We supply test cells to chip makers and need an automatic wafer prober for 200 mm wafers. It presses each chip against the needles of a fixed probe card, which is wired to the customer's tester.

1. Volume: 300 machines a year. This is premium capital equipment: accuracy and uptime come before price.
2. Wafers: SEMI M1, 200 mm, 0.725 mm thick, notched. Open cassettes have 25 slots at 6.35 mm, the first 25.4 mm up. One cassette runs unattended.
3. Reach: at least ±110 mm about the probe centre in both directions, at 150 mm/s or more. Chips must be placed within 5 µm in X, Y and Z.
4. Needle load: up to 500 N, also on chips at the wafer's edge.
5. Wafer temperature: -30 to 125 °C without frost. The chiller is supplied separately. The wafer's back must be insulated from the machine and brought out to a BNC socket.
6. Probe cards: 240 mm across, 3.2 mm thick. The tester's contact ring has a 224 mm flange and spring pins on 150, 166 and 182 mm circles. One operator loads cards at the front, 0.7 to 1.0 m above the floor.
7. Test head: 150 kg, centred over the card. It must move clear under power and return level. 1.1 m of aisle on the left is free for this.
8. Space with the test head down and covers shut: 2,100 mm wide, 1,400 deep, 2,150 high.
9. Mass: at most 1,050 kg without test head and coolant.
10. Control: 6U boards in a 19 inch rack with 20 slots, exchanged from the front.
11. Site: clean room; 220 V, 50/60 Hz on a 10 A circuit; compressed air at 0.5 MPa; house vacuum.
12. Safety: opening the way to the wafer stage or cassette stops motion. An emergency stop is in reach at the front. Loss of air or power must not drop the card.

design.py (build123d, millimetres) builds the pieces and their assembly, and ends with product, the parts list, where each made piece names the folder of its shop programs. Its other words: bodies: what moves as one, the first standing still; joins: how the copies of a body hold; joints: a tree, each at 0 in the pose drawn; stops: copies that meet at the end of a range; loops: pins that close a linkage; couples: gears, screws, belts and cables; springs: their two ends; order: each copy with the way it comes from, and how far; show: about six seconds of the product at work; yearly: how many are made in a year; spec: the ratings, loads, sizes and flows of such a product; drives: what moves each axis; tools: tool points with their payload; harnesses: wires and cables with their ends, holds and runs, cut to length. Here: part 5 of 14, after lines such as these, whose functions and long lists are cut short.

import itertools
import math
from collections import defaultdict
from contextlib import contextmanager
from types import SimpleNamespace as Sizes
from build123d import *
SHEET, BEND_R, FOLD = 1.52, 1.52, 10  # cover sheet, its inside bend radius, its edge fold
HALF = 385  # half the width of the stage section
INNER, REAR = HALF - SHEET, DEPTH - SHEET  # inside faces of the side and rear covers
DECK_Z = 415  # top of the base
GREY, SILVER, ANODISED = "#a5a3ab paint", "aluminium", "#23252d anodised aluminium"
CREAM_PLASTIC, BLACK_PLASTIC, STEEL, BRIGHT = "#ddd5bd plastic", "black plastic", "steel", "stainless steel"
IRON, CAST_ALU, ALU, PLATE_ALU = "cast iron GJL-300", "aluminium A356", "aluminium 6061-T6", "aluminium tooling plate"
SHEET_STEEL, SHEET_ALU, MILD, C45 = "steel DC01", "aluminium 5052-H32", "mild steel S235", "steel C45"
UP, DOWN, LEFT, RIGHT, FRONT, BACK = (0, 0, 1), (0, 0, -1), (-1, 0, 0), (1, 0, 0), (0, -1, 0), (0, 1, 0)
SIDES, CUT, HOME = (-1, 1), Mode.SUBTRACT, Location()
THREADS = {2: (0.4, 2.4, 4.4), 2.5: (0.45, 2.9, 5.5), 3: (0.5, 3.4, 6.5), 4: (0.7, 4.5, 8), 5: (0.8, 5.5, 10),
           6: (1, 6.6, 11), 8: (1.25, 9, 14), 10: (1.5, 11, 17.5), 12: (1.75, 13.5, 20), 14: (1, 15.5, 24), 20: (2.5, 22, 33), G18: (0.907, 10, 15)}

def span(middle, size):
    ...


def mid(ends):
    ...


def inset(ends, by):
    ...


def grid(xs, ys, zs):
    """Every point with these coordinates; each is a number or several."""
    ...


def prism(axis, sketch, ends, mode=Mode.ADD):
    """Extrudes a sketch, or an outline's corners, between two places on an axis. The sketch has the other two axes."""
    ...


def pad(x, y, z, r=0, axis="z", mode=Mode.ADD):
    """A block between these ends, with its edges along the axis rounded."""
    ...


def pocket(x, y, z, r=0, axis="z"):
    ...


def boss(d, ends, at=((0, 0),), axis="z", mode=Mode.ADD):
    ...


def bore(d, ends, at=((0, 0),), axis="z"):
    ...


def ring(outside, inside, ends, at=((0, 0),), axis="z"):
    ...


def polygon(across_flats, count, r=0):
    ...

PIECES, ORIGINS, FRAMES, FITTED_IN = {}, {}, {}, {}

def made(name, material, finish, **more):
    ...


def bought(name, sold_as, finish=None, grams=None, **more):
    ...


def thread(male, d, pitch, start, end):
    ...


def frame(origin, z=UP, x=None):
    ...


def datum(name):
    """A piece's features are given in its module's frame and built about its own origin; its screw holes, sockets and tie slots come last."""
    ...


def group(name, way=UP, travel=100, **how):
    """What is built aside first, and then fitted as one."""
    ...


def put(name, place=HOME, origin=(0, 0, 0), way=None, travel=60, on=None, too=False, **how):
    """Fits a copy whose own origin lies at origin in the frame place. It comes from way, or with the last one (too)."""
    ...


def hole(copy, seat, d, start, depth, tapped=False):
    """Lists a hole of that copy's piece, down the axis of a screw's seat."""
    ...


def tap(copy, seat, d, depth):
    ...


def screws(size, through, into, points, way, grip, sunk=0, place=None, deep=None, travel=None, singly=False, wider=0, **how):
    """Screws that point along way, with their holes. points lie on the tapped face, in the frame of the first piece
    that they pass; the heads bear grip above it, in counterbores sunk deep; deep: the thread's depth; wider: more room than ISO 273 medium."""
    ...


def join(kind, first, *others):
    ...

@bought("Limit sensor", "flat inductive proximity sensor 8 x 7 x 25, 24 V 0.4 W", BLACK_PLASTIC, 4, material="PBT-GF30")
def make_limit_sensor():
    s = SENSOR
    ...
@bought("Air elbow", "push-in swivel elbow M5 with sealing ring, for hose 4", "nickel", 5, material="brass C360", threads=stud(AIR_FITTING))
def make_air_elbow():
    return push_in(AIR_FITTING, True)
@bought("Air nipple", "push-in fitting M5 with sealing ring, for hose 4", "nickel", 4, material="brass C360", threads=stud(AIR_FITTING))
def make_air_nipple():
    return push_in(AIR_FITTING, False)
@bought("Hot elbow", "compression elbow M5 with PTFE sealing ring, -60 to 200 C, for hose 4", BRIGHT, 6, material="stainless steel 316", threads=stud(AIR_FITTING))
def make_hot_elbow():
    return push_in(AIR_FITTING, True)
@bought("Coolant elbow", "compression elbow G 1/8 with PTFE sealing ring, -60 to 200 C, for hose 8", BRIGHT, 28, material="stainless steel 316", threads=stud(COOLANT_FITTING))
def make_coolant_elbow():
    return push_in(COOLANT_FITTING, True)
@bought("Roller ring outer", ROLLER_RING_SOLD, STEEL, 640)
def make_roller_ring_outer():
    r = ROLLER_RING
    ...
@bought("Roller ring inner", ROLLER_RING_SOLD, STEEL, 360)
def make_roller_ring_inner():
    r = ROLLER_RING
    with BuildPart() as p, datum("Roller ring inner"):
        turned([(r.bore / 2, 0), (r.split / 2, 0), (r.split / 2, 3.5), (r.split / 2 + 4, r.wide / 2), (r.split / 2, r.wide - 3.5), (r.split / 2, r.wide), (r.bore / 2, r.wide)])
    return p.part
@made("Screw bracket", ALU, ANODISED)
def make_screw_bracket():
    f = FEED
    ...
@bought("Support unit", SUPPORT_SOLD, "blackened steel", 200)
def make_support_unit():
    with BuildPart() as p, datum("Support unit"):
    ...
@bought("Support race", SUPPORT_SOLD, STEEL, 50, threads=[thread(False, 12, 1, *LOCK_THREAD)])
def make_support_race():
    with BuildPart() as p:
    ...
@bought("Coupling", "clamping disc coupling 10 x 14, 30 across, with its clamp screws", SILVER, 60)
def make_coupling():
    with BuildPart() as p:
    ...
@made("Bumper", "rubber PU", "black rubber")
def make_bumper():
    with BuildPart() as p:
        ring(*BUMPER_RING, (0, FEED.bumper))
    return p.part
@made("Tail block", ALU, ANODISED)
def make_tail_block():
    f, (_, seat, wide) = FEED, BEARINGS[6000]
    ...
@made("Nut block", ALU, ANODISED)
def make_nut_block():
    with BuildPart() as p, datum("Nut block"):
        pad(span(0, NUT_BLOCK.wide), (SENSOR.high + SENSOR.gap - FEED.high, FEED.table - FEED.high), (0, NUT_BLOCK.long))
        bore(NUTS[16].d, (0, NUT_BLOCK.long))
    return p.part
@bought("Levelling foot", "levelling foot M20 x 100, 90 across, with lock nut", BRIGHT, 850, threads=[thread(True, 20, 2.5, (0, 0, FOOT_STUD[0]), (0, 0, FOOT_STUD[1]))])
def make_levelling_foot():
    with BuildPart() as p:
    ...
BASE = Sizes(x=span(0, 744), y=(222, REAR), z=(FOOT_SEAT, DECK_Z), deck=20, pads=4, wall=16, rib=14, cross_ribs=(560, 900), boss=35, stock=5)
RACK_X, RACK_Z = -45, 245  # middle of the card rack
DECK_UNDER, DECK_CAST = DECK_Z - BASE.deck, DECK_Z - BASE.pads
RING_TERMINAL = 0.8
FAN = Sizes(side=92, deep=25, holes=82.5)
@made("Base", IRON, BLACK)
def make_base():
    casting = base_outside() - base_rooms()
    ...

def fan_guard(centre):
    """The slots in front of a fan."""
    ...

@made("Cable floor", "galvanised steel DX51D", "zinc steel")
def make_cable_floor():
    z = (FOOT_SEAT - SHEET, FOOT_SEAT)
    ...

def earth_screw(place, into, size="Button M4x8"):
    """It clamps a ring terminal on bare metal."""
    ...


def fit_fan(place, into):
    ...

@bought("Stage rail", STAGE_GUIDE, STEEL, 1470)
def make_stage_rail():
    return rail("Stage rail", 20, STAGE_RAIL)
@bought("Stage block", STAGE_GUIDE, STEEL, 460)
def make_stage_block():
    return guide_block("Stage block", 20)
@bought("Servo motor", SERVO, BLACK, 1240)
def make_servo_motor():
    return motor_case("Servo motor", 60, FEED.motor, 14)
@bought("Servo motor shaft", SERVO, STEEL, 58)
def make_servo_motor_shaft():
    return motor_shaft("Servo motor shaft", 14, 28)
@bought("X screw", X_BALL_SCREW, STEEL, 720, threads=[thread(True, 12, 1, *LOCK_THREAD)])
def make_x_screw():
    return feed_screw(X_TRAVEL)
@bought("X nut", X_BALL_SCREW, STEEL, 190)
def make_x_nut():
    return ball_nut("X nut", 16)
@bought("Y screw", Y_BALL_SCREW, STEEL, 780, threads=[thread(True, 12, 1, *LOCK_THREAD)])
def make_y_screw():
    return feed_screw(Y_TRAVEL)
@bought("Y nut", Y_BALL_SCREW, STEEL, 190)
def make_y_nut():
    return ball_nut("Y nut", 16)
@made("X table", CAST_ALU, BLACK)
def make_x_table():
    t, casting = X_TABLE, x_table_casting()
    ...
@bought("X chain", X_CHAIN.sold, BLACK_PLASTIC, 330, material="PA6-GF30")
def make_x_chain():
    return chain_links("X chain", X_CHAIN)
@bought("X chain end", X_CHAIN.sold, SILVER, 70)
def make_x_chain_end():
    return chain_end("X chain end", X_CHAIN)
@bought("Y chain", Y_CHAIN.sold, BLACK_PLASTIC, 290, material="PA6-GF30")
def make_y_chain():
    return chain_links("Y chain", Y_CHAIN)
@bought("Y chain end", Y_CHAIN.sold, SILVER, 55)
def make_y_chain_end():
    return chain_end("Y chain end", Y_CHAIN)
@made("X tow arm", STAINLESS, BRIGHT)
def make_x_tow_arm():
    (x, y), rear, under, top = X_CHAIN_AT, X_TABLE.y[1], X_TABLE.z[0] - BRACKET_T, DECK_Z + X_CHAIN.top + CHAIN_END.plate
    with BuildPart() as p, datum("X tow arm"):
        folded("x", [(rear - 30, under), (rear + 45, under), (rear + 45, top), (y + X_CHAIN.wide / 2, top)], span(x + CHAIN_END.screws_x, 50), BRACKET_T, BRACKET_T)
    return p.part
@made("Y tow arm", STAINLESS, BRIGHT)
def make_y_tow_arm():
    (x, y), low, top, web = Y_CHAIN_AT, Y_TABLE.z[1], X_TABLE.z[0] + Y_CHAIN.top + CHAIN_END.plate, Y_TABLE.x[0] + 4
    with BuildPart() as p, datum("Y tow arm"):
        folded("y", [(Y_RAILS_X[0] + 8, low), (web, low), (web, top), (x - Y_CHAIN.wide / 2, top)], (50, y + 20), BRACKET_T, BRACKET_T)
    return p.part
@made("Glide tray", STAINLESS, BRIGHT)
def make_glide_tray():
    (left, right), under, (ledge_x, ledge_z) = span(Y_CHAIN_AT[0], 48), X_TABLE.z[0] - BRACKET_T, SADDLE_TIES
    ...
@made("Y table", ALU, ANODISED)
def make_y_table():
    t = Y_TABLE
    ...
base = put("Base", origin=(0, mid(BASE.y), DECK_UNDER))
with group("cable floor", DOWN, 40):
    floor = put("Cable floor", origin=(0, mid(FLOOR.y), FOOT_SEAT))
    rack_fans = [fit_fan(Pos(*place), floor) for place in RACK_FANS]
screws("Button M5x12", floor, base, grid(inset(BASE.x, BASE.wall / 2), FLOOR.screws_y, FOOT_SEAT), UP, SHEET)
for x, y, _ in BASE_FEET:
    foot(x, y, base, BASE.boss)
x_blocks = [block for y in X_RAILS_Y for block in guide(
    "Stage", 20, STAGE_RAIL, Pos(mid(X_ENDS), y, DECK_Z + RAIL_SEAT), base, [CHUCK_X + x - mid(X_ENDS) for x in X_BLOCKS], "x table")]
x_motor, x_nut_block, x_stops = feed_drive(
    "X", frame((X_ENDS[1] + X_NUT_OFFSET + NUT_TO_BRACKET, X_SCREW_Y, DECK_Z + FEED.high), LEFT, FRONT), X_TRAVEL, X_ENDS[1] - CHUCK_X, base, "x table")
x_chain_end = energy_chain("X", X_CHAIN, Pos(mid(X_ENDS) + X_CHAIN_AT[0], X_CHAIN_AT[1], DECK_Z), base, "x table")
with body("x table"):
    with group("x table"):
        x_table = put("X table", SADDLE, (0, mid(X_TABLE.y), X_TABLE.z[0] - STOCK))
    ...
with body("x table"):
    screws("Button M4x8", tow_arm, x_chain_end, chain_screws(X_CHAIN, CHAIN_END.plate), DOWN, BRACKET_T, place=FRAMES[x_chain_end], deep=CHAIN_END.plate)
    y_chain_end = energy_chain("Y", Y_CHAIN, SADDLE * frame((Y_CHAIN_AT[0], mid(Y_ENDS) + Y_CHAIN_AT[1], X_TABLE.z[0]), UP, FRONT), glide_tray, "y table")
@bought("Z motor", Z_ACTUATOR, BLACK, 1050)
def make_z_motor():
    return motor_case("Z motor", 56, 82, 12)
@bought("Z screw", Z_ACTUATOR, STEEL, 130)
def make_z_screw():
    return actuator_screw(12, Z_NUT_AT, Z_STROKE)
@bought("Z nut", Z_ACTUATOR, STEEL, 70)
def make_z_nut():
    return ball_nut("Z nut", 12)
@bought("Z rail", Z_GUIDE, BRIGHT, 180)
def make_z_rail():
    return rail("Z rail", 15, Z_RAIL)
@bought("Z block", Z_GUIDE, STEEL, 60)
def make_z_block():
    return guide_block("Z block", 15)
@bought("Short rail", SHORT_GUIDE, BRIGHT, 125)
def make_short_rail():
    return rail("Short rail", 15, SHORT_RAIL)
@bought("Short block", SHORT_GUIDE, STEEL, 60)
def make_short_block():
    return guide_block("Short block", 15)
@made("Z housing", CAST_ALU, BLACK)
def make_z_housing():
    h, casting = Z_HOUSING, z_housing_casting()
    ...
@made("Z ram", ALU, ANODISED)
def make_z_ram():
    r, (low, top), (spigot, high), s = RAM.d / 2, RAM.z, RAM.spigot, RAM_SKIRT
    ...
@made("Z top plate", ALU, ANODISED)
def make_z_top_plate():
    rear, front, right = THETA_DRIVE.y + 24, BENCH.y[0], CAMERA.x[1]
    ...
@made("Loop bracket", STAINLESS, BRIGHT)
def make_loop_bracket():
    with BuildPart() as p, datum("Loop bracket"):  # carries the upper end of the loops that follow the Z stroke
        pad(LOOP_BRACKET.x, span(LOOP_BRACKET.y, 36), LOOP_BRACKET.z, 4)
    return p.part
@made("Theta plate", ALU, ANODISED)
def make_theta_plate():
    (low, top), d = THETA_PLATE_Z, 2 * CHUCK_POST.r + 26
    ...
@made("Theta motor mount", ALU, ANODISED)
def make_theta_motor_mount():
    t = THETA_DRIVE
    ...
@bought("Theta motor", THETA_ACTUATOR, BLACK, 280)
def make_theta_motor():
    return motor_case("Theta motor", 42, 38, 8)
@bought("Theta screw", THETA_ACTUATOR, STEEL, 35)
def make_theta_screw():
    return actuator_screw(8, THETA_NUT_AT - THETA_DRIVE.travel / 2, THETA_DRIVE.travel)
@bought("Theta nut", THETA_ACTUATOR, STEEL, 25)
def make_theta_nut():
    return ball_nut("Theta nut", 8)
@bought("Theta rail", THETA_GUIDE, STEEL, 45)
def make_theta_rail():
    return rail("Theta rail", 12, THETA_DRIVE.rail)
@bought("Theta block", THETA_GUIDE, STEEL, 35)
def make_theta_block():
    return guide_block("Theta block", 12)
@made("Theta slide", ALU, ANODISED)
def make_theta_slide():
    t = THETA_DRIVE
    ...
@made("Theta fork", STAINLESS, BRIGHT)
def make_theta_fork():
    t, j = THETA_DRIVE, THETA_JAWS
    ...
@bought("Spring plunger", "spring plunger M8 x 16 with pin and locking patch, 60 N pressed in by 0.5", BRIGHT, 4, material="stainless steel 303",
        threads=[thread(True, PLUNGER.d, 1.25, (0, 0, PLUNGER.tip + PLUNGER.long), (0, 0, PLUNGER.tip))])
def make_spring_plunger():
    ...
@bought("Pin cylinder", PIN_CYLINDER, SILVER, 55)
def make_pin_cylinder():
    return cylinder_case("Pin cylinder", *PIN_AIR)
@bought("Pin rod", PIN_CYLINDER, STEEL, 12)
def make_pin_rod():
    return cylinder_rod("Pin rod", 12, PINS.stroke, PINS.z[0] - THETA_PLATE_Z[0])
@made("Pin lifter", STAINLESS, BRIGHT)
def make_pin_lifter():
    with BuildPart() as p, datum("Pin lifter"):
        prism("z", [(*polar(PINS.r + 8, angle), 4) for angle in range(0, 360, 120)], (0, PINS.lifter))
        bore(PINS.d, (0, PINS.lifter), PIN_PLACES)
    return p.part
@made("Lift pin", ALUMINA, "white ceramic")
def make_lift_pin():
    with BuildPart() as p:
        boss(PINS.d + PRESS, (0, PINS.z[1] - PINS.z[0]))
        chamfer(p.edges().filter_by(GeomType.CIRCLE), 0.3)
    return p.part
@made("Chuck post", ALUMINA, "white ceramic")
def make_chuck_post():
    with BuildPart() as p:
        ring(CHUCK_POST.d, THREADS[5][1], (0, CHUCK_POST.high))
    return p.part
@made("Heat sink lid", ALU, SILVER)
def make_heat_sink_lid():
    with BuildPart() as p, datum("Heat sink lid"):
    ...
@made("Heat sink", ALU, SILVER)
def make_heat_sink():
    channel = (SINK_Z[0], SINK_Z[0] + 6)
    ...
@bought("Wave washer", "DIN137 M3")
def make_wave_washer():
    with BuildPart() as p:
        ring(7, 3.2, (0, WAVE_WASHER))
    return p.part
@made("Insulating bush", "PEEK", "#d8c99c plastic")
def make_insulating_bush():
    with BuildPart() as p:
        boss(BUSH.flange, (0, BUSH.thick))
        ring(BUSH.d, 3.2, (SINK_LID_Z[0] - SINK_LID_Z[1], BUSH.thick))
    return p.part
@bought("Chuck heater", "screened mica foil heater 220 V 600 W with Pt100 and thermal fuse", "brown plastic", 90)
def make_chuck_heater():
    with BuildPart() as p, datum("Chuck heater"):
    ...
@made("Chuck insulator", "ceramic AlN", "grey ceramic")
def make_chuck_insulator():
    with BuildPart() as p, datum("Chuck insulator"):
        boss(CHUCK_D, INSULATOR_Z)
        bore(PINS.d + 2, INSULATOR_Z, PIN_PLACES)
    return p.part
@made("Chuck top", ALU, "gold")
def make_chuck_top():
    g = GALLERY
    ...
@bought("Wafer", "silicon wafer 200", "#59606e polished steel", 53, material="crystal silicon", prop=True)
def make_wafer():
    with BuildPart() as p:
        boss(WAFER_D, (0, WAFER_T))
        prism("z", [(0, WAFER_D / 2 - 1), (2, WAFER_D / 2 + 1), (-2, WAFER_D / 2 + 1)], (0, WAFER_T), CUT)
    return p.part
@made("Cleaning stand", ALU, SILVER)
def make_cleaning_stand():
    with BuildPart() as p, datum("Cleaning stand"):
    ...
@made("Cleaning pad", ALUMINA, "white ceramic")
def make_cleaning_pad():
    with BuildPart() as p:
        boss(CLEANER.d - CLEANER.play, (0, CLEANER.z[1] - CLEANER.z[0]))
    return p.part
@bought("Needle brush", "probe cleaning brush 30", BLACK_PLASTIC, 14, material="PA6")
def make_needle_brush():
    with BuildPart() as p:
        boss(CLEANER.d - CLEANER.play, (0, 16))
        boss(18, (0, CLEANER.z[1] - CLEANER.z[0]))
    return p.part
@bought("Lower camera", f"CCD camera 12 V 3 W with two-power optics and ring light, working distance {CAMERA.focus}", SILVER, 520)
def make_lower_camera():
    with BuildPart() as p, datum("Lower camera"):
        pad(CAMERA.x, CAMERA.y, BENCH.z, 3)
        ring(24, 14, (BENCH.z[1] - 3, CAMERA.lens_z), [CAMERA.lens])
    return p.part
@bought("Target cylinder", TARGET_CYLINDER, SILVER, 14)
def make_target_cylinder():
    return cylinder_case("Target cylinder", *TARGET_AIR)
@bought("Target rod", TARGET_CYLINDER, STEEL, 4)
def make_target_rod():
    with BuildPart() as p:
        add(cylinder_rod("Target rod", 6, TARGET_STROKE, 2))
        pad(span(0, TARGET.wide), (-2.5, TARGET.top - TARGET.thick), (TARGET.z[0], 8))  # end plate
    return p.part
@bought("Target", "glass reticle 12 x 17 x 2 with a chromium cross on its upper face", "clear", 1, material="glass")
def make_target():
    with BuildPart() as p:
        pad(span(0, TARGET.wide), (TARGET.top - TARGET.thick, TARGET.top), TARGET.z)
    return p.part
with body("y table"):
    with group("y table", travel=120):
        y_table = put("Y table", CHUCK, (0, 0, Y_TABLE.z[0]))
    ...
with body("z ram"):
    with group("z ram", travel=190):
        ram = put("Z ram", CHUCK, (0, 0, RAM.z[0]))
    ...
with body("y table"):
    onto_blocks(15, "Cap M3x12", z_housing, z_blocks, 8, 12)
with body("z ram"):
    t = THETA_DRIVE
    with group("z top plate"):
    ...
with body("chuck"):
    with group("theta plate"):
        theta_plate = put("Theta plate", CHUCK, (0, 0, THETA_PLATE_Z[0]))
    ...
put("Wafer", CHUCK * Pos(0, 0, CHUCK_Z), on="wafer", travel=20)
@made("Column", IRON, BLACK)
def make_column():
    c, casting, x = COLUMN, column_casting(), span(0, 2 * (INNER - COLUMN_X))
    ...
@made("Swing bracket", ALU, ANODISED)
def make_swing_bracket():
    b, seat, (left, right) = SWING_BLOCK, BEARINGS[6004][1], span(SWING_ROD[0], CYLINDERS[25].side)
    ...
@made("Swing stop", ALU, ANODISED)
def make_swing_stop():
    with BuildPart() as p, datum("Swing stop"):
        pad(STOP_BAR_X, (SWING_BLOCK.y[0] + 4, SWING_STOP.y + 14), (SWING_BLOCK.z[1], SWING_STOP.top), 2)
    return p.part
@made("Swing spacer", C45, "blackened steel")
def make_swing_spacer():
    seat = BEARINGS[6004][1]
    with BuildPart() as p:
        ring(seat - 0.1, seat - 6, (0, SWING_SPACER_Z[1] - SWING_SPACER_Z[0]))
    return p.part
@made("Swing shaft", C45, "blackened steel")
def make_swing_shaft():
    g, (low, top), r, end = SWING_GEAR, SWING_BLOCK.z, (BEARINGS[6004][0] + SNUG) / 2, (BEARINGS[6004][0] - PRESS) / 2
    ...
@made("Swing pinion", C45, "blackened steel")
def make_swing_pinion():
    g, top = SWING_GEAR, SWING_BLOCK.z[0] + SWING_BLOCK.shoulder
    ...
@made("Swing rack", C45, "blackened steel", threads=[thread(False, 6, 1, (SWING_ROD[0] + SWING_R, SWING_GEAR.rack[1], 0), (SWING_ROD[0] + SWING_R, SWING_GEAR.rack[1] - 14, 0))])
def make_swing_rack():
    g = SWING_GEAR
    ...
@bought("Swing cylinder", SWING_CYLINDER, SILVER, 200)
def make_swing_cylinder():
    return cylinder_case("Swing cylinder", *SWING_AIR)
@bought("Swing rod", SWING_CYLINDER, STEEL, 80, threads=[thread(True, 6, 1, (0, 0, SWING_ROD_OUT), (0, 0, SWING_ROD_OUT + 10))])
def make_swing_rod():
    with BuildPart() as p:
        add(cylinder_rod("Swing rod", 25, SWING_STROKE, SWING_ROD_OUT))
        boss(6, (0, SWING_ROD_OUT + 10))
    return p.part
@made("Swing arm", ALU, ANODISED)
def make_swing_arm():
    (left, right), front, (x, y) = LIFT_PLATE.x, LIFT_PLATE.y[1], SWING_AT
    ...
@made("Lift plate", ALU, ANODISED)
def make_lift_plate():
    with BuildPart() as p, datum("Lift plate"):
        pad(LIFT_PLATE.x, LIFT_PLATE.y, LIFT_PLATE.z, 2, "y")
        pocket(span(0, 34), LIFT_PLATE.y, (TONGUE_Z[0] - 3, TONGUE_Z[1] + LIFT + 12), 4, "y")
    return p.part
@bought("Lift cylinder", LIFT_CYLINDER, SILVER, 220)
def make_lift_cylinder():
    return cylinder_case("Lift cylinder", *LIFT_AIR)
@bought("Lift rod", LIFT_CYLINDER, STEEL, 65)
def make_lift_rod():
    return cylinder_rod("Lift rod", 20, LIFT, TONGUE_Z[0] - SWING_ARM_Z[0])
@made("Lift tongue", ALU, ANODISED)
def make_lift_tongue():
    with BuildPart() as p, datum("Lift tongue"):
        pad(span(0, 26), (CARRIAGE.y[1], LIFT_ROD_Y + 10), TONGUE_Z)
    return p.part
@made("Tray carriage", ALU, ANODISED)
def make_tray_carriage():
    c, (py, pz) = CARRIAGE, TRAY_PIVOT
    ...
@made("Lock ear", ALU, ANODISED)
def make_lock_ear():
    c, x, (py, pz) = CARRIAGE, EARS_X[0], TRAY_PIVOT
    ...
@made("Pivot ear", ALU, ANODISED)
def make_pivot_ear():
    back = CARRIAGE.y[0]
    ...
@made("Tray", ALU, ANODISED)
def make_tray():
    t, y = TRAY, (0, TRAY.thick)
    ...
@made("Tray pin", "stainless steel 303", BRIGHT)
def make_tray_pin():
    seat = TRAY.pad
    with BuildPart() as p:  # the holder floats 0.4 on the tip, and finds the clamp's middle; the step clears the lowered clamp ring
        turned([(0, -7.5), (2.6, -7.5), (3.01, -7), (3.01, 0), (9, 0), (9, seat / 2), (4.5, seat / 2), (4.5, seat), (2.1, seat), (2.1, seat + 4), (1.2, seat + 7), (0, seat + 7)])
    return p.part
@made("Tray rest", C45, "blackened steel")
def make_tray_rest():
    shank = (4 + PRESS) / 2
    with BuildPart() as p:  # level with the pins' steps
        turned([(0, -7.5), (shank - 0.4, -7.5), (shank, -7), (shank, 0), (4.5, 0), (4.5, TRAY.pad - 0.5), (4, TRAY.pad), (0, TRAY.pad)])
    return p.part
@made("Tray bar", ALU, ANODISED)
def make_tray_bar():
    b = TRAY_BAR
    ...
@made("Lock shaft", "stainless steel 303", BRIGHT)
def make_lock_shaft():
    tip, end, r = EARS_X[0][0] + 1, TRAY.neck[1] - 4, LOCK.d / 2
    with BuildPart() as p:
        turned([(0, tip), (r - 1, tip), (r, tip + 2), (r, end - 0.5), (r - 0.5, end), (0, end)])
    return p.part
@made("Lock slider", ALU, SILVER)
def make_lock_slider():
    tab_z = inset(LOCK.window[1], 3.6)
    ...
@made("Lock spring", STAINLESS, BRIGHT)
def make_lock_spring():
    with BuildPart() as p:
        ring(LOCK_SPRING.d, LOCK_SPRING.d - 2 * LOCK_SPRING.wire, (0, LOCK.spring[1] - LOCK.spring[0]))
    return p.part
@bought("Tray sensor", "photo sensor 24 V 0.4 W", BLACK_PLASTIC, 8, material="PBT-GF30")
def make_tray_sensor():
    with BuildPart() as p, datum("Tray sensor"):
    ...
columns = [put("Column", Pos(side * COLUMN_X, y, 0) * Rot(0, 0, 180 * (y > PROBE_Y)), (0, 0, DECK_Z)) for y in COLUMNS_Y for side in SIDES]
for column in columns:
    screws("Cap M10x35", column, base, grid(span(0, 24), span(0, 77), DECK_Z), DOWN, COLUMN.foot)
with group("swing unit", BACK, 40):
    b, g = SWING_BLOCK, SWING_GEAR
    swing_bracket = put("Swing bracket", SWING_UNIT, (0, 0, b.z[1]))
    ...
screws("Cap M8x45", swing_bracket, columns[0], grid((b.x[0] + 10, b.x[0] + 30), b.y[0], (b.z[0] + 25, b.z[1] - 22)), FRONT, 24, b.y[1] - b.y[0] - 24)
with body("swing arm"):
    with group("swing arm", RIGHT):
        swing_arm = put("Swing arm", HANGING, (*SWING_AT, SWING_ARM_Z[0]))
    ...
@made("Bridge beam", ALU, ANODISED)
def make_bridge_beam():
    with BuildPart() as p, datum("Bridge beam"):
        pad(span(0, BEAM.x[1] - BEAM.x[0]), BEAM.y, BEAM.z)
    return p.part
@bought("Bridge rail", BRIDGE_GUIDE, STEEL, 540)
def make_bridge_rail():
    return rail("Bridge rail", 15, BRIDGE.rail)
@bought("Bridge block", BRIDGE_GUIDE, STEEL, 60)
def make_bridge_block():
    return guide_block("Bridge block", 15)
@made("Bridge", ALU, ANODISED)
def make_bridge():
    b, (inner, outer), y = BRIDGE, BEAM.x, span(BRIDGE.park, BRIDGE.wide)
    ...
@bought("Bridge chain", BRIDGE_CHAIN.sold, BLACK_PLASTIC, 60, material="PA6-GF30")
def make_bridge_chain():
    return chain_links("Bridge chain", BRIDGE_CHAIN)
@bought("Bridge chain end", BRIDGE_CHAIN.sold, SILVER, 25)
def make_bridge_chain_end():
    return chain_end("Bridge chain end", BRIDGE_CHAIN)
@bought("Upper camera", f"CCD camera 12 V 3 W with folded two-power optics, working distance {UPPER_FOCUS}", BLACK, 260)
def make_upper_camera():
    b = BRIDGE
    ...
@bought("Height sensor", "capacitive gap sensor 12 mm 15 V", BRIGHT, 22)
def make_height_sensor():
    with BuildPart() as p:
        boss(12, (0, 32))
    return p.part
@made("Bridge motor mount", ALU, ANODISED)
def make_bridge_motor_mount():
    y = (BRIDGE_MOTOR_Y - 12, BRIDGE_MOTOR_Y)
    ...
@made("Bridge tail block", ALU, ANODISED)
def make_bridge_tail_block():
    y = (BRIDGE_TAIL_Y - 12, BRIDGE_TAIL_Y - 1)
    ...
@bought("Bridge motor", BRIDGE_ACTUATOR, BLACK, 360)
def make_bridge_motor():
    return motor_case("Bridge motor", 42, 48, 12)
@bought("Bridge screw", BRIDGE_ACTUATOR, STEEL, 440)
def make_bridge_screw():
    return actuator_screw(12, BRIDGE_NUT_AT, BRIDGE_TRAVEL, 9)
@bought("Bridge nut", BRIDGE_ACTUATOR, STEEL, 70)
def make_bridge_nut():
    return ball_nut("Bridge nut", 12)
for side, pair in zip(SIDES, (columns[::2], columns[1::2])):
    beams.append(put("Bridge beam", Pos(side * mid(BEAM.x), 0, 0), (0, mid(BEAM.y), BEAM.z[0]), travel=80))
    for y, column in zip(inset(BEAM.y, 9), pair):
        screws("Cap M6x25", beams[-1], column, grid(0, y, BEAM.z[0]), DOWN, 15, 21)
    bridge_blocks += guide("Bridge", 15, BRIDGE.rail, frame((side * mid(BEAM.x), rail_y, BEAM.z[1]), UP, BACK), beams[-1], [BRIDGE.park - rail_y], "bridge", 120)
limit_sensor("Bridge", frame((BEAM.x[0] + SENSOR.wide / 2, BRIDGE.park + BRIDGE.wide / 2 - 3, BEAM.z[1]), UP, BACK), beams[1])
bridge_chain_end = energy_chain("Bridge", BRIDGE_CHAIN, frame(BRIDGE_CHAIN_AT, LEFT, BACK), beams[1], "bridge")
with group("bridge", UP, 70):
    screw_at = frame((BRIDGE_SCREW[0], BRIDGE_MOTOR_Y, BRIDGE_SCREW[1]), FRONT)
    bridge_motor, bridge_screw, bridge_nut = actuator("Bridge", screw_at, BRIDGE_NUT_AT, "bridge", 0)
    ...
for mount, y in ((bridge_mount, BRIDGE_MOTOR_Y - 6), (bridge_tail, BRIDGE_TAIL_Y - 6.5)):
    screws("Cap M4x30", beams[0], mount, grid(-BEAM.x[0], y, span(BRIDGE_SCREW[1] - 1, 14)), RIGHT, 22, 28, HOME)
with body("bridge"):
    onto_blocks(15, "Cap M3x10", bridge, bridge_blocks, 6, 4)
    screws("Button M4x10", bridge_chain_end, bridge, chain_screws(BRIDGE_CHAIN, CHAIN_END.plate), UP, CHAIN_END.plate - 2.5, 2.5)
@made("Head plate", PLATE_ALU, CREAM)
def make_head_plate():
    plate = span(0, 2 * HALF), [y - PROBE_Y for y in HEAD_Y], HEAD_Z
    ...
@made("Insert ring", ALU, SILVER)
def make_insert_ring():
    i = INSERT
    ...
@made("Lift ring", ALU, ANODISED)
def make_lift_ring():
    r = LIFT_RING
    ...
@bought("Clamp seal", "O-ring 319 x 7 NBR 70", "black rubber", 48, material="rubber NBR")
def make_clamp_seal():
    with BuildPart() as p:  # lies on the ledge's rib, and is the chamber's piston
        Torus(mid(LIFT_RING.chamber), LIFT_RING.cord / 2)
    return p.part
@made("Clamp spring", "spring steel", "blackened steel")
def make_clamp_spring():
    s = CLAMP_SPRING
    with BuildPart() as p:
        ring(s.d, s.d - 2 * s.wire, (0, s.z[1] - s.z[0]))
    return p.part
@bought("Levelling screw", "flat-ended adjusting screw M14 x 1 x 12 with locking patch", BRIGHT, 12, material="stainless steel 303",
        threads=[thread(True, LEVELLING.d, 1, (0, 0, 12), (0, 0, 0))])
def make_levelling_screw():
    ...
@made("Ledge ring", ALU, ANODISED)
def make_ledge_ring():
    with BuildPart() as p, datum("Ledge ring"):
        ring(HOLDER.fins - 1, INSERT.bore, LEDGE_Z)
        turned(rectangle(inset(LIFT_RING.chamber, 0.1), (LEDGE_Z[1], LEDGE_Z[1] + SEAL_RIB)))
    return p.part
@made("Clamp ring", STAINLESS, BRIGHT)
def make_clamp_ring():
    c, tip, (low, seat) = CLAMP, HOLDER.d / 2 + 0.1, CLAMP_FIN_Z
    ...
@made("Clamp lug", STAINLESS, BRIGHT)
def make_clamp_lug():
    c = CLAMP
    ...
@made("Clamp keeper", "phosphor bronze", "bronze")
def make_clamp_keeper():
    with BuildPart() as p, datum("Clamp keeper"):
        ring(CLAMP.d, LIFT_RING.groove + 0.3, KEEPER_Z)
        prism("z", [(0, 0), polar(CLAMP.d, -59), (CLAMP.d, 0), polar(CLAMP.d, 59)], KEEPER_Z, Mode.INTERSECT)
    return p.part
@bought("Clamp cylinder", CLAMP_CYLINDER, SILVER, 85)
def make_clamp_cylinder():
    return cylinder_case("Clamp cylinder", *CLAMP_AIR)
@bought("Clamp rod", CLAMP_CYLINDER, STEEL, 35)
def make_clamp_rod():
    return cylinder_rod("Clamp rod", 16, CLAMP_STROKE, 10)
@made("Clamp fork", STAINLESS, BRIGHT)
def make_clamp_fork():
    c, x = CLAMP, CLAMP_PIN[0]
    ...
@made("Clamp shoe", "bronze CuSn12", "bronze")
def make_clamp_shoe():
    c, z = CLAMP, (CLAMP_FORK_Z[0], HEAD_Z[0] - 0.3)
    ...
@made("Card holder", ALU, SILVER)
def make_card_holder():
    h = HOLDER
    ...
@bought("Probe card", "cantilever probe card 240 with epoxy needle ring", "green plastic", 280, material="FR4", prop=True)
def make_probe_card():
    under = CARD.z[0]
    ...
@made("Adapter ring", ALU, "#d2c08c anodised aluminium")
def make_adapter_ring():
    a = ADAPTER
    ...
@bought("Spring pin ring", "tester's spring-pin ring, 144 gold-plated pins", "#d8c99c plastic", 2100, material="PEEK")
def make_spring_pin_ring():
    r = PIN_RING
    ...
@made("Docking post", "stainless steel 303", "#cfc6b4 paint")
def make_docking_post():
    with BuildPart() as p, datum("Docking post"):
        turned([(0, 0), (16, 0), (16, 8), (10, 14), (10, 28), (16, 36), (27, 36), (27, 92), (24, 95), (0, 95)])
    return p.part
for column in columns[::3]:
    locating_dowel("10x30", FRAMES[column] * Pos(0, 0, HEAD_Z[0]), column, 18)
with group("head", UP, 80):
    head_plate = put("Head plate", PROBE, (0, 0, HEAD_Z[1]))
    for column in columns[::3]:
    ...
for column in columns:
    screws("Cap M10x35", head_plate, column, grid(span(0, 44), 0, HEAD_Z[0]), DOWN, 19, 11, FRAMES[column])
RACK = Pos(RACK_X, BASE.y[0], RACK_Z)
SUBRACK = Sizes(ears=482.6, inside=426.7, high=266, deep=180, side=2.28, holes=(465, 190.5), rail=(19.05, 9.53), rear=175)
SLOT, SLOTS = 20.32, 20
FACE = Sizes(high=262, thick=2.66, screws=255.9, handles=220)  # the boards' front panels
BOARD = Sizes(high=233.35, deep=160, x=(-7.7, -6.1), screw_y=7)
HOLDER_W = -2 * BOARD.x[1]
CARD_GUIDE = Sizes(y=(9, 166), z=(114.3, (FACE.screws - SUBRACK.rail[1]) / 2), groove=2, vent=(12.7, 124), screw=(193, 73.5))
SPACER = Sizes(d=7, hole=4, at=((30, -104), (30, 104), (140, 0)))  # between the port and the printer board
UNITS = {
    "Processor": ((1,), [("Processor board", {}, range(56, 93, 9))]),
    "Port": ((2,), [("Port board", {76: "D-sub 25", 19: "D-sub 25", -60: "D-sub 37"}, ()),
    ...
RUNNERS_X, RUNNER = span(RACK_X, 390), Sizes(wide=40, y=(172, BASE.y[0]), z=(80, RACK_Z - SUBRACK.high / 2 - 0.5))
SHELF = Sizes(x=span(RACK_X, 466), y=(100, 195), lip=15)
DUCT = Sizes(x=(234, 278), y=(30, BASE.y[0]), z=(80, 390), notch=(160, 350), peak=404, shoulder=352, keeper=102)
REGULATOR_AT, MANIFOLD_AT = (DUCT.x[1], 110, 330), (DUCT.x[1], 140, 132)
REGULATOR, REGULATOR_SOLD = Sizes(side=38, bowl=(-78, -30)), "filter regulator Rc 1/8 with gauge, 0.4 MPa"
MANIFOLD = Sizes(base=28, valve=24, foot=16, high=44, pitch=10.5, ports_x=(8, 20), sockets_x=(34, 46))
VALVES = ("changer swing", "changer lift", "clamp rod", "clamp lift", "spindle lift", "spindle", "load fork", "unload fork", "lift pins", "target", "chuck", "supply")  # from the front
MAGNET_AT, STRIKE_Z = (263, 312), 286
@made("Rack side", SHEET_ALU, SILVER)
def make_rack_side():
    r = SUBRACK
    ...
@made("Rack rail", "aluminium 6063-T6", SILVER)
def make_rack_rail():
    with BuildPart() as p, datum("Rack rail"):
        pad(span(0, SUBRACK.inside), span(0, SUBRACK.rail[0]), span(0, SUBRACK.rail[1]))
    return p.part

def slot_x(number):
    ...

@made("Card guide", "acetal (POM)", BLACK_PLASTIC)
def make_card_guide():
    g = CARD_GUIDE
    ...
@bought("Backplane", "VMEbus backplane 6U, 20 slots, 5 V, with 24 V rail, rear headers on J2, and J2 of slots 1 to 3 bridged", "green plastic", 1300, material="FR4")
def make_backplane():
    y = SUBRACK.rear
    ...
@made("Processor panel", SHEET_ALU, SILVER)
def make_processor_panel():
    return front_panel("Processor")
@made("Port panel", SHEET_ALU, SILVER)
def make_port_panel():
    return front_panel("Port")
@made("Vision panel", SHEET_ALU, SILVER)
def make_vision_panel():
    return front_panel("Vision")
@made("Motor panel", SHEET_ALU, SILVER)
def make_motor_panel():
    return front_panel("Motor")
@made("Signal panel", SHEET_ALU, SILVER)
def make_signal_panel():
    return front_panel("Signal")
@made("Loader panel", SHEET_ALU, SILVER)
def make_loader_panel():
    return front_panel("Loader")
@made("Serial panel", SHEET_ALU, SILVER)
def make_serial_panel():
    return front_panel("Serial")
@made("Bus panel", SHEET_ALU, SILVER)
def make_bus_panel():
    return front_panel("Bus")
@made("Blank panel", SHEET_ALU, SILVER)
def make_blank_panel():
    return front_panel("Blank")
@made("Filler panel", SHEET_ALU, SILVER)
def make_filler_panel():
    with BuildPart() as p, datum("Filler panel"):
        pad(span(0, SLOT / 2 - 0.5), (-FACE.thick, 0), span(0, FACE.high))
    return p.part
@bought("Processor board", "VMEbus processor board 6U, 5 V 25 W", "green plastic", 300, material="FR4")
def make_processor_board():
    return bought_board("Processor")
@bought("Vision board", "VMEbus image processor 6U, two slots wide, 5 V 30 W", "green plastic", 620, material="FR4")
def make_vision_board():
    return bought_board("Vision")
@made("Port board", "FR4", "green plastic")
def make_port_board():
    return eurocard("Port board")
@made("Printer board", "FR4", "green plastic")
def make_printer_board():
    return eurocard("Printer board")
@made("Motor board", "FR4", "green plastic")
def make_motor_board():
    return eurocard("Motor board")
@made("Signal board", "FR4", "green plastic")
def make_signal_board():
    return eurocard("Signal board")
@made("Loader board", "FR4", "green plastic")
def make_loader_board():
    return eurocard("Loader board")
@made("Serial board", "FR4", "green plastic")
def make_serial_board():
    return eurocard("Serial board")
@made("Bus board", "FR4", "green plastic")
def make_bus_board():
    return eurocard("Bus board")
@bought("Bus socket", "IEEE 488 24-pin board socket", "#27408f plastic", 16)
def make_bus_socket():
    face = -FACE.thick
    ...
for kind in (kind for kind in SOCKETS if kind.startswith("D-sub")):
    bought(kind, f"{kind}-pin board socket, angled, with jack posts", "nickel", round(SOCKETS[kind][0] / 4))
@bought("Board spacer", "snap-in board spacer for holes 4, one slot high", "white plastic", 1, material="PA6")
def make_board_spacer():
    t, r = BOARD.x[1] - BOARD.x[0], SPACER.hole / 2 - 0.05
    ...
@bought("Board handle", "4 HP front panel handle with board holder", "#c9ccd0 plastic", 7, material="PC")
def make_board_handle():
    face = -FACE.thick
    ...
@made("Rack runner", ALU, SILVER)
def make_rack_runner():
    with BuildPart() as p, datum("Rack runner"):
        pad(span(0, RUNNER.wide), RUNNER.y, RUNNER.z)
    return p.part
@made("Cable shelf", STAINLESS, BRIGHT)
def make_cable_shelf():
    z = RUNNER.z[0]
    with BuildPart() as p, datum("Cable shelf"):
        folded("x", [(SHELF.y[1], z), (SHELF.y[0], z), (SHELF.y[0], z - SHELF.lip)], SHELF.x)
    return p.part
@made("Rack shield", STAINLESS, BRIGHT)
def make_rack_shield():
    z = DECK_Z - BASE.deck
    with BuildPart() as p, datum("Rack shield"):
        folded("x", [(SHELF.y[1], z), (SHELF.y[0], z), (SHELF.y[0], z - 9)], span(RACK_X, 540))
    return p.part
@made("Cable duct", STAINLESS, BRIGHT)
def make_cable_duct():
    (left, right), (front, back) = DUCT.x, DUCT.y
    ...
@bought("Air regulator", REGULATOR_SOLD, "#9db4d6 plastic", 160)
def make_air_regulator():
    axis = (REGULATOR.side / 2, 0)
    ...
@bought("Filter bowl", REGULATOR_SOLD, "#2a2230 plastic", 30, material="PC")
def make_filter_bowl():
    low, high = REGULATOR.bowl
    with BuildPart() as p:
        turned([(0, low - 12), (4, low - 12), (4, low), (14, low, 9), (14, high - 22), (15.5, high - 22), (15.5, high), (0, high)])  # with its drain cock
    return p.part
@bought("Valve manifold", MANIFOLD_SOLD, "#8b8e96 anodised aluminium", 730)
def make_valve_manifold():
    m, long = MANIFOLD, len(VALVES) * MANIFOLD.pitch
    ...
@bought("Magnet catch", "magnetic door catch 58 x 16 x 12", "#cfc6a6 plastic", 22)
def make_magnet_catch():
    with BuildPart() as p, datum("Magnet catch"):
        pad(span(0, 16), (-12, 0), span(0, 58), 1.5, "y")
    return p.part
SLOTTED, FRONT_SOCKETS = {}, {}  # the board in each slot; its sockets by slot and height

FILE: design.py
def fit_boards(first, kinds, at):
    """One board goes behind its panel, or two that are snapped together."""
    places = [at if "bought" in PIECES[kind] else at * frame((k * SLOT + BOARD.x[0], 0, 0), RIGHT) for k, kind in enumerate(kinds)]
    if len(kinds) == 1:
        SLOTTED[first] = put(kinds[0], places[0], way=BACK)
        return
    with group("board pair", BACK, 60):
        SLOTTED[first] = put(kinds[0], places[0])
        spacers = [put("Board spacer", at * frame((BOARD.x[1], y, z), RIGHT), travel=10) for y, z in SPACER.at]
        SLOTTED[first + 1] = put(kinds[1], places[1], way=RIGHT, travel=10)
        for spacer in spacers:
            for k in (0, 1):
                hole(join("snap", SLOTTED[first + k], spacer), FRAMES[spacer], SPACER.hole, -k * SLOT, BOARD.x[1] - BOARD.x[0])


with group("subrack", FRONT, 200):
    r, rails = SUBRACK, {}
    rails_y = (r.rail[0] / 2, r.rear - r.rail[0] / 2)
    rack_sides = [put("Rack side", RACK, (r.inside / 2, 0, 0))]
    for y, turn in zip(rails_y, (0, 180)):
        for z in span(0, FACE.screws):
            rails[y, z] = put("Rack rail", RACK * Pos(0, y, z) * Rot(0, 180 * (z > 0), turn), way=LEFT)
    rack_sides.append(put("Rack side", RACK * Rot(0, 180, 0), way=LEFT))
    for side, plate in zip((1, -1), rack_sides):
        for (y, z), bar in rails.items():
            screws("Button M4x10", plate, bar, [(side * r.inside / 2, y + 5 * SIDES[y == rails_y[0]], z)], (-side, 0, 0), r.side, place=RACK)
    for z in span(0, FACE.screws):
        card_guide = put("Card guide", RACK * Pos(0, mid(CARD_GUIDE.y), 0) * Rot(180 * (z < 0), 0, 0), (0, 0, CARD_GUIDE.z[1]), BACK, r.deep)
        for side, y in zip(SIDES, rails_y[::SIDES[z > 0]]):
            screws("Cap M3x10", card_guide, rails[y, z], [(*(side * v for v in CARD_GUIDE.screw), CARD_GUIDE.z[1])], UP, 5, CARD_GUIDE.z[1] - CARD_GUIDE.z[0] - 5)
    backplane = put("Backplane", RACK, (0, r.rear, 0), BACK)
    for z in span(0, FACE.screws):
        screws("Cap M2.5x8", backplane, rails[rails_y[1], z], grid(map(slot_x, (1, 10, 20)), r.rear, z), FRONT, 3.2, deep=7)
for side, plate in zip((1, -1), rack_sides):
    screws("Button M6x12", plate, base, grid(side * r.holes[0] / 2, 0, span(0, r.holes[1])), BACK, r.side, place=RACK)
for name, (firsts, slots) in UNITS.items():
    for first in firsts:
        with group(f"slot {first}", FRONT, BOARD.deep + 15):
            at = RACK * Pos(slot_x(first), 0, 0)
            panel = put(f"{name} panel", at)
            handles = [join("press", put("Board handle", at * Rot(0, turn, 0) * Pos(0, 0, FACE.handles / 2), way=FRONT), panel) for turn in (180, 0) if slots[0][0]]
            if handles:
                fit_boards(first, [kind for kind, _, _ in slots if kind], at)
            for handle, z in zip(handles, span(0, FACE.handles)):
                screws("Cap M2.5x8", SLOTTED[first], handle, [(BOARD.x[1], BOARD.screw_y, z)], RIGHT, 1.6, place=at, deep=HOLDER_W)
            for k, (board, sockets, _) in enumerate(slots):
                for z, kind in sockets.items():
                    if kind in PIECES and "folder" in PIECES.get(board, ()):
                        FRONT_SOCKETS[first + k, z] = join("solder", put(kind, at * Pos(k * SLOT, 0, z), way=FRONT), SLOTTED[first + k])
        for z, number in zip(span(0, FACE.screws), (first + len(slots) - 1, first)):
            screws("Cap M2.5x8", panel, rails[rails_y[0], z], [(slot_x(number), 0, z)], BACK, FACE.thick, place=RACK, deep=7)
for number in (0.25, SLOTS + 0.75):
    panel = put("Filler panel", RACK * Pos(slot_x(number), 0, 0), way=FRONT)
    for z in span(0, FACE.screws):
        screws("Cap M2.5x8", panel, rails[rails_y[0], z], [(0, 0, z)], BACK, FACE.thick, deep=7)
with group("shelf", FRONT, 150):
    shelf = put("Cable shelf", origin=(RACK_X, SHELF.y[0], RUNNER.z[0]))
    runners = [put("Rack runner", Pos(x, 0, 0), (0, RUNNER.y[1], RUNNER.z[0])) for x in RUNNERS_X]
    for x, runner in zip(RUNNERS_X, runners):
        screws("Button M4x8", shelf, runner, [(x, RUNNER.y[0] + 12, RUNNER.z[0])], UP, SHEET)
for runner in runners:
    screws("Cap M6x60", runner, base, grid(span(0, 18), RUNNER.y[1], mid(RUNNER.z)), BACK, RUNNER.y[1] - RUNNER.y[0])
shield_z = DECK_Z - BASE.deck
shield = put("Rack shield", origin=(RACK_X, SHELF.y[0], shield_z), way=FRONT, travel=120)
screws("Button M4x8", shield, base, grid(span(RACK_X, 480), mid(SHELF.y), shield_z), UP, SHEET)
with group("duct", FRONT, 150):
    duct = put("Cable duct", origin=(DUCT.x[1], DUCT.y[0], DUCT.z[0]))
    regulator = put("Air regulator", Pos(*REGULATOR_AT), way=RIGHT)
    put("Filter bowl", Pos(*REGULATOR_AT) * Pos(REGULATOR.side / 2, 0, 0), too=True)
    screws("Button M4x8", duct, regulator, grid(0, span(0, 20), 0), RIGHT, SHEET, place=FRAMES[regulator])
    manifold = put("Valve manifold", Pos(*MANIFOLD_AT), way=RIGHT)
    screws("Cap M3x20", manifold, duct, grid(0, span(0, len(VALVES) * MANIFOLD.pitch + 9), 0), LEFT, MANIFOLD.foot)
    lower_catch = put("Magnet catch", Pos(MAGNET_AT[0], DUCT.y[0], MAGNET_AT[1]), way=FRONT)
    screws("Cap M3x12", lower_catch, duct, grid(0, 0, span(0, 22)), BACK, 8.5, 3.5)
screws("Button M5x12", duct, base, grid(DUCT.x[1] + 22, DUCT.y[1], (88, 382)), BACK, SHEET)

# ======================================================================== power bay and service panel
POWER_PLATE = Sizes(x=(-320, 290), z=(115, 378), thick=4.76)
PLATE_FACE = BASE.cross_ribs[1] + POWER_PLATE.thick
TOP_HAT = Sizes(wide=35, high=7.5, crown=27, t=1, x=(-120, 240), screws_x=(-90, 78), rows=(317, 155), gap=8)  # IEC 60715
TRUNKING = Sizes(x=(-120, 240), z=226, wide=25, deep=60)
# Units: width, height, depth. Those on the rails stand in this order from the left.
TERMINALS, TERMINAL_PITCH = 36, 5.2
SERVO_DRIVE, INVERTER = (40, 150, 130), (68, 128, 110)
SCREWED_UNITS = (("Servo drive", SERVO_DRIVE, -272), ("Servo drive", SERVO_DRIVE, -222), ("Inverter", INVERTER, -160))
RAIL_UNITS = ({"Stepper drive": (50, 125, 115), "Chuck controller": (45, 100, 110), "Control supply": (63, 125, 114), "Rack supply": (63, 125, 114)},
              {"Terminal row": (TERMINALS * TERMINAL_PITCH, 58, 46), "Contactor": (45, 77, 86), "Line filter": (52, 85, 60), "Breaker": (36, 85, 72)})
SERVICE = Sizes(x=(168, 322), z=(92, 402), y=(REAR, REAR + 6.35), fan_z=325, switch=(285, 225), inlet=(205, 225))
PURGE_AT = (120, 1095)  # dry air enters the stage through the deck
AIR_PORTS, COOLANT_PORTS = ([(mid(SERVICE.x) + x, z) for x in xs] for xs, z in (((-45, 0, 45), 160), ((-25, 25), 128)))  # air, dry air, vacuum; in, out
BIAS_SOCKET = Sizes(d=12, at=(mid(SERVICE.x), 128))


@made("Power plate", MILD, "zinc steel")
def make_power_plate():
    with BuildPart() as p, datum("Power plate"):
        pad(POWER_PLATE.x, (BASE.cross_ribs[1], PLATE_FACE), POWER_PLATE.z, 5, "y")
    return p.part


@bought("Mounting rail", "top hat rail 35 x 7.5, 360 long", "zinc steel", 120)
def make_mounting_rail():
    h = TOP_HAT
    with BuildPart() as p, datum("Mounting rail"):
        pad(h.x, (0, h.high), span(0, h.crown))
        pad(h.x, (h.high - h.t, h.high), span(0, h.wide))
        pocket(h.x, (h.t, h.high), span(0, h.crown - 2 * h.t))
    return p.part


@bought("Trunking", "slotted wiring duct 25 x 60, 360 long", "grey plastic", 130, material="PVC")
def make_trunking():
    t = TRUNKING
    with BuildPart() as p, datum("Trunking"):
        pad(t.x, (0, t.deep), span(0, t.wide))
        pocket(t.x, (2, t.deep), span(0, t.wide - 3))
        with Locations(grid(range(t.x[0] + 20, t.x[1], 20), 0, 0)):
            pocket(span(0, 10), (12, t.deep), span(0, t.wide))
    return p.part


def cased_unit(sizes, back=0):
    """A case with a ledge for terminals above and below."""
    wide, high, deep = sizes
    pad(span(0, wide), (back, 0.7 * deep), span(0, high))
    pad(span(0, wide), (back, deep), span(0, high - 36))


def screwed_unit(name, sizes):
    with BuildPart() as p, datum(name):
        cased_unit(sizes)
        pad(span(0, sizes[0]), (0, 4), span(0, sizes[1] + 24))
    return p.part


def rail_unit(name):
    h, sizes = TOP_HAT, (RAIL_UNITS[0] | RAIL_UNITS[1])[name]
    with BuildPart() as p, datum(name):
        cased_unit(sizes, h.high)
        for side in SIDES:  # catches behind the rail's edges
            edge, under = side * h.wide / 2, h.high - h.t
            prism("x", [(h.high, edge), (under, edge), (under, edge - side * 0.6), (under - 3, edge + side * 0.5), (under - 3, edge + side * 1.5), (h.high, edge + side * 1.5)], span(0, sizes[0]))
    return p.part


@bought("Servo drive", "AC servo amplifier 200 V 400 W with limit inputs", BLACK_PLASTIC, 900)
def make_servo_drive():
    return screwed_unit("Servo drive", SERVO_DRIVE)


@bought("Inverter", "frequency inverter 200 V 400 W with brake output and running relay", BLACK_PLASTIC, 900)
def make_inverter():
    return screwed_unit("Inverter", INVERTER)


@bought("Stepper drive", "four-axis stepping driver 24 V 2 A with brake outputs and limit inputs, for top hat rail", "#3c4654 plastic", 480, material="PC")
def make_stepper_drive():
    return rail_unit("Stepper drive")


@bought("Chuck controller", "temperature controller with solid state relay 220 V 5 A and release input, for top hat rail", BLACK_PLASTIC, 300, material="PC")
def make_chuck_controller():
    return rail_unit("Chuck controller")


@bought("Control supply", "power supply 220 V to 24 V 10 A for top hat rail", SILVER, 1000)
def make_control_supply():
    return rail_unit("Control supply")


@bought("Rack supply", "power supply 220 V to 5 V 20 A and 12 V 4 A for top hat rail", SILVER, 1000)
def make_rack_supply():
    return rail_unit("Rack supply")


@bought("Terminal row", "row of 36 three-level spring terminals 2.5 mm2 with jumpers, earth feet and four 2 A fuses, for top hat rail", "grey plastic", 240, material="PA6")
def make_terminal_row():
    return rail_unit("Terminal row")


@bought("Contactor", "three-pole contactor 12 A with make contact, coil 24 V 5 W with diode, for top hat rail", "light grey plastic", 480, material="PA6")
def make_contactor():
    return rail_unit("Contactor")


@bought("Line filter", "mains filter 250 V 10 A for top hat rail", SILVER, 350)
def make_line_filter():
    return rail_unit("Line filter")


@bought("Breaker", "two-pole breaker 10 A with 30 mA earth leakage trip, for top hat rail", "white plastic", 220, material="PA6")
def make_breaker():
    return rail_unit("Breaker")


UNIONS = {"air": (14, 9.728, 0.907), "coolant": (18, 13.157, 1.337)}  # body thread; port to ISO 7-1 and its pitch
UNION_HOLES = [(UNIONS[kind][0], x, z) for kind, ports in (("air", AIR_PORTS), ("coolant", COOLANT_PORTS)) for x, z in ports] + [(BIAS_SOCKET.d, *BIAS_SOCKET.at)]


@made("Service panel", ALU, SILVER, threads=[thread(False, d, 1, *((x - mid(SERVICE.x), y - REAR, z - SERVICE.z[0]) for y in SERVICE.y)) for d, x, z in UNION_HOLES])
def make_service_panel():
    s = SERVICE
    with BuildPart() as p, datum("Service panel"):
        pad(s.x, s.y, s.z, 3, "y")
        prism("y", fan_guard((mid(s.x), s.fan_z)), s.y, CUT)
        pocket(span(s.inlet[0], 33), s.y, span(s.inlet[1], 25), 2, "y")
        bore(22.3, s.y, [s.switch], "y")
        for d, *place in UNION_HOLES:
            bore(d, s.y, [place], "y")
    return p.part


@bought("Fan", "fan 92 x 25, 24 V 3 W", BLACK_PLASTIC, 100, material="PBT-GF30")
def make_fan():
    z = (0, FAN.deep)
    with BuildPart() as p, datum("Fan"):
        pad(span(0, FAN.side), span(0, FAN.side), z, 5)
        bore(FAN.side - 3, z)
        boss(36, inset(z, 2))
        with PolarLocations(0, 4):
            pad((0, FAN.side / 2 - 1), span(0, 4), (2, 5))
    return p.part


@bought("Mains inlet", "appliance inlet IEC 60320 C20, 250 V 16 A", BLACK_PLASTIC, 25, material="PA6")
def make_mains_inlet():
    with BuildPart() as p, datum("Mains inlet"):
        pad(span(0, 53), span(0, 33), (0, 3), 4)
        pad(span(0, 32.5), span(0, 24.5), (-22, 0), 2)
        pocket(span(0, 29), span(0, 21), (-17, 3), 2)
    return p.part


@bought("Isolator", "lockable two-pole main switch 250 V 20 A, 22 mm mount", "#c0283c plastic", 110, material="PA6", threads=[thread(True, 22, 1, (0, 0, 0), (0, 0, -14))])
def make_isolator():
    with BuildPart() as p:
        pad(span(0, 48), span(0, 48), (0, 8), 4)
        pad(span(0, 10), span(0, 44), (8, 28), 4)
        boss(22, (-14, 0))
        boss(20, (-55, 0))
    return p.part


def union_threads(d, port, pitch):
    return [thread(False, port, pitch, (0, 0, 11), (0, 0, 2)), thread(True, d, 1, (0, 0, 0), (0, 0, -16))]


def union(d, port):
    with BuildPart() as p:
        prism("z", polygon(d + 3, 6), (0, 11))
        ring(d, 0.4 * d, (-16, 11))
        bore(port, (2, 11))
    return p.part


@bought("Bias socket", "insulated BNC panel socket M12 x 1", "nickel", 12, material="brass C360", threads=[thread(True, BIAS_SOCKET.d, 1, (0, 0, 0), (0, 0, -12))])
def make_bias_socket():
    with BuildPart() as p:
        boss(BIAS_SOCKET.d, (-12, 0))
        prism("z", polygon(15, 6), (0, 3))
        boss(2, span(0, 11), [(0, 11)], "x")  # bayonet studs, IEC 61169-8
        ring(9.6, 8.3, (3, 15))
        ring(4.7, 1.4, (3, 12))
    return p.part


@bought("Air union", "bulkhead union Rc 1/8 to 6 mm hose", "nickel", 24, material="brass C360", threads=union_threads(*UNIONS["air"]))
def make_air_union():
    return union(*UNIONS["air"][:2])


@bought("Coolant union", "bulkhead union Rc 1/4 to 8 mm hose", BRIGHT, 40, material="stainless steel 316", threads=union_threads(*UNIONS["coolant"]))
def make_coolant_union():
    return union(*UNIONS["coolant"][:2])


def fit_button(name, place, sheet, nut="Button ring"):
    button = put(name, place, travel=60)
    put(nut, place * frame((0, 0, -sheet), DOWN), travel=60)
    return button


POWER_UNITS = []
with group("power plate", BACK, 270):
    power_plate = put("Power plate", origin=(0, BASE.cross_ribs[1], POWER_PLATE.z[0]))
    for name, (_, high, _), x in SCREWED_UNITS:
        POWER_UNITS.append(put(name, Pos(x, PLATE_FACE, 275), way=BACK))
        screws("Button M4x8", POWER_UNITS[-1], power_plate, grid(0, 0, span(0, high + 12)), FRONT, 4)
    screws("Button M4x8", put("Trunking", Pos(0, PLATE_FACE, TRUNKING.z), way=BACK), power_plate, grid(TOP_HAT.screws_x, 0, 0), FRONT, 2, travel=70)
    for z, units in zip(TOP_HAT.rows, RAIL_UNITS):
        mounting_rail, x = put("Mounting rail", Pos(0, PLATE_FACE, z), way=BACK), TOP_HAT.x[0] + TOP_HAT.gap
        screws("Button M4x8", mounting_rail, power_plate, grid(TOP_HAT.screws_x, 0, 0), FRONT, TOP_HAT.t)
        for name, (wide, _, _) in units.items():
            for _ in range(2 if name == "Stepper drive" else 1):
                POWER_UNITS.append(join("snap", put(name, Pos(x + wide / 2, PLATE_FACE, z), way=BACK), mounting_rail))
                x += wide + TOP_HAT.gap
screws("Cap M6x20", power_plate, base, grid(inset(POWER_PLATE.x, 15), BASE.cross_ribs[1], inset(POWER_PLATE.z, 22)), FRONT, POWER_PLATE.thick)
plate_earth = earth_screw(frame((265, PLATE_FACE, 190), BACK), power_plate)
hole(base, FRAMES[plate_earth], THREADS[4][1], RING_TERMINAL + POWER_PLATE.thick, 5)  # for the screw's tip
with group("service panel", BACK, 80):
    s = SERVICE
    outside = lambda x, z: frame((x, s.y[1], z), BACK)
    service_panel = put("Service panel", origin=(mid(s.x), REAR, s.z[0]))
    bay_fan = fit_fan(frame((mid(s.x), REAR, s.fan_z), FRONT), service_panel)
    mains_inlet = put("Mains inlet", outside(*s.inlet))
    screws("Button M3x10", mains_inlet, service_panel, grid(span(0, 42), 0, 0), DOWN, 3)
    isolator = fit_button("Isolator", outside(*s.switch), s.y[1] - REAR, "Stop button ring")
    unions = [put("Air union" if place in AIR_PORTS else "Coolant union", outside(*place)) for place in AIR_PORTS + COOLANT_PORTS]
    bias_socket = put("Bias socket", outside(*BIAS_SOCKET.at))
screws("Cap M5x16", service_panel, base, grid(inset(s.x, 15), REAR, inset(s.z, 7)), FRONT, s.y[1] - REAR)
purge_nozzle = put("Air union", tap(base, Pos(*PURGE_AT, DECK_CAST), UNIONS["air"][0], DECK_CAST - DECK_UNDER), travel=30)

# ======================================================================== inner panel, covers and doors
PILLAR_X = (322, HALF)
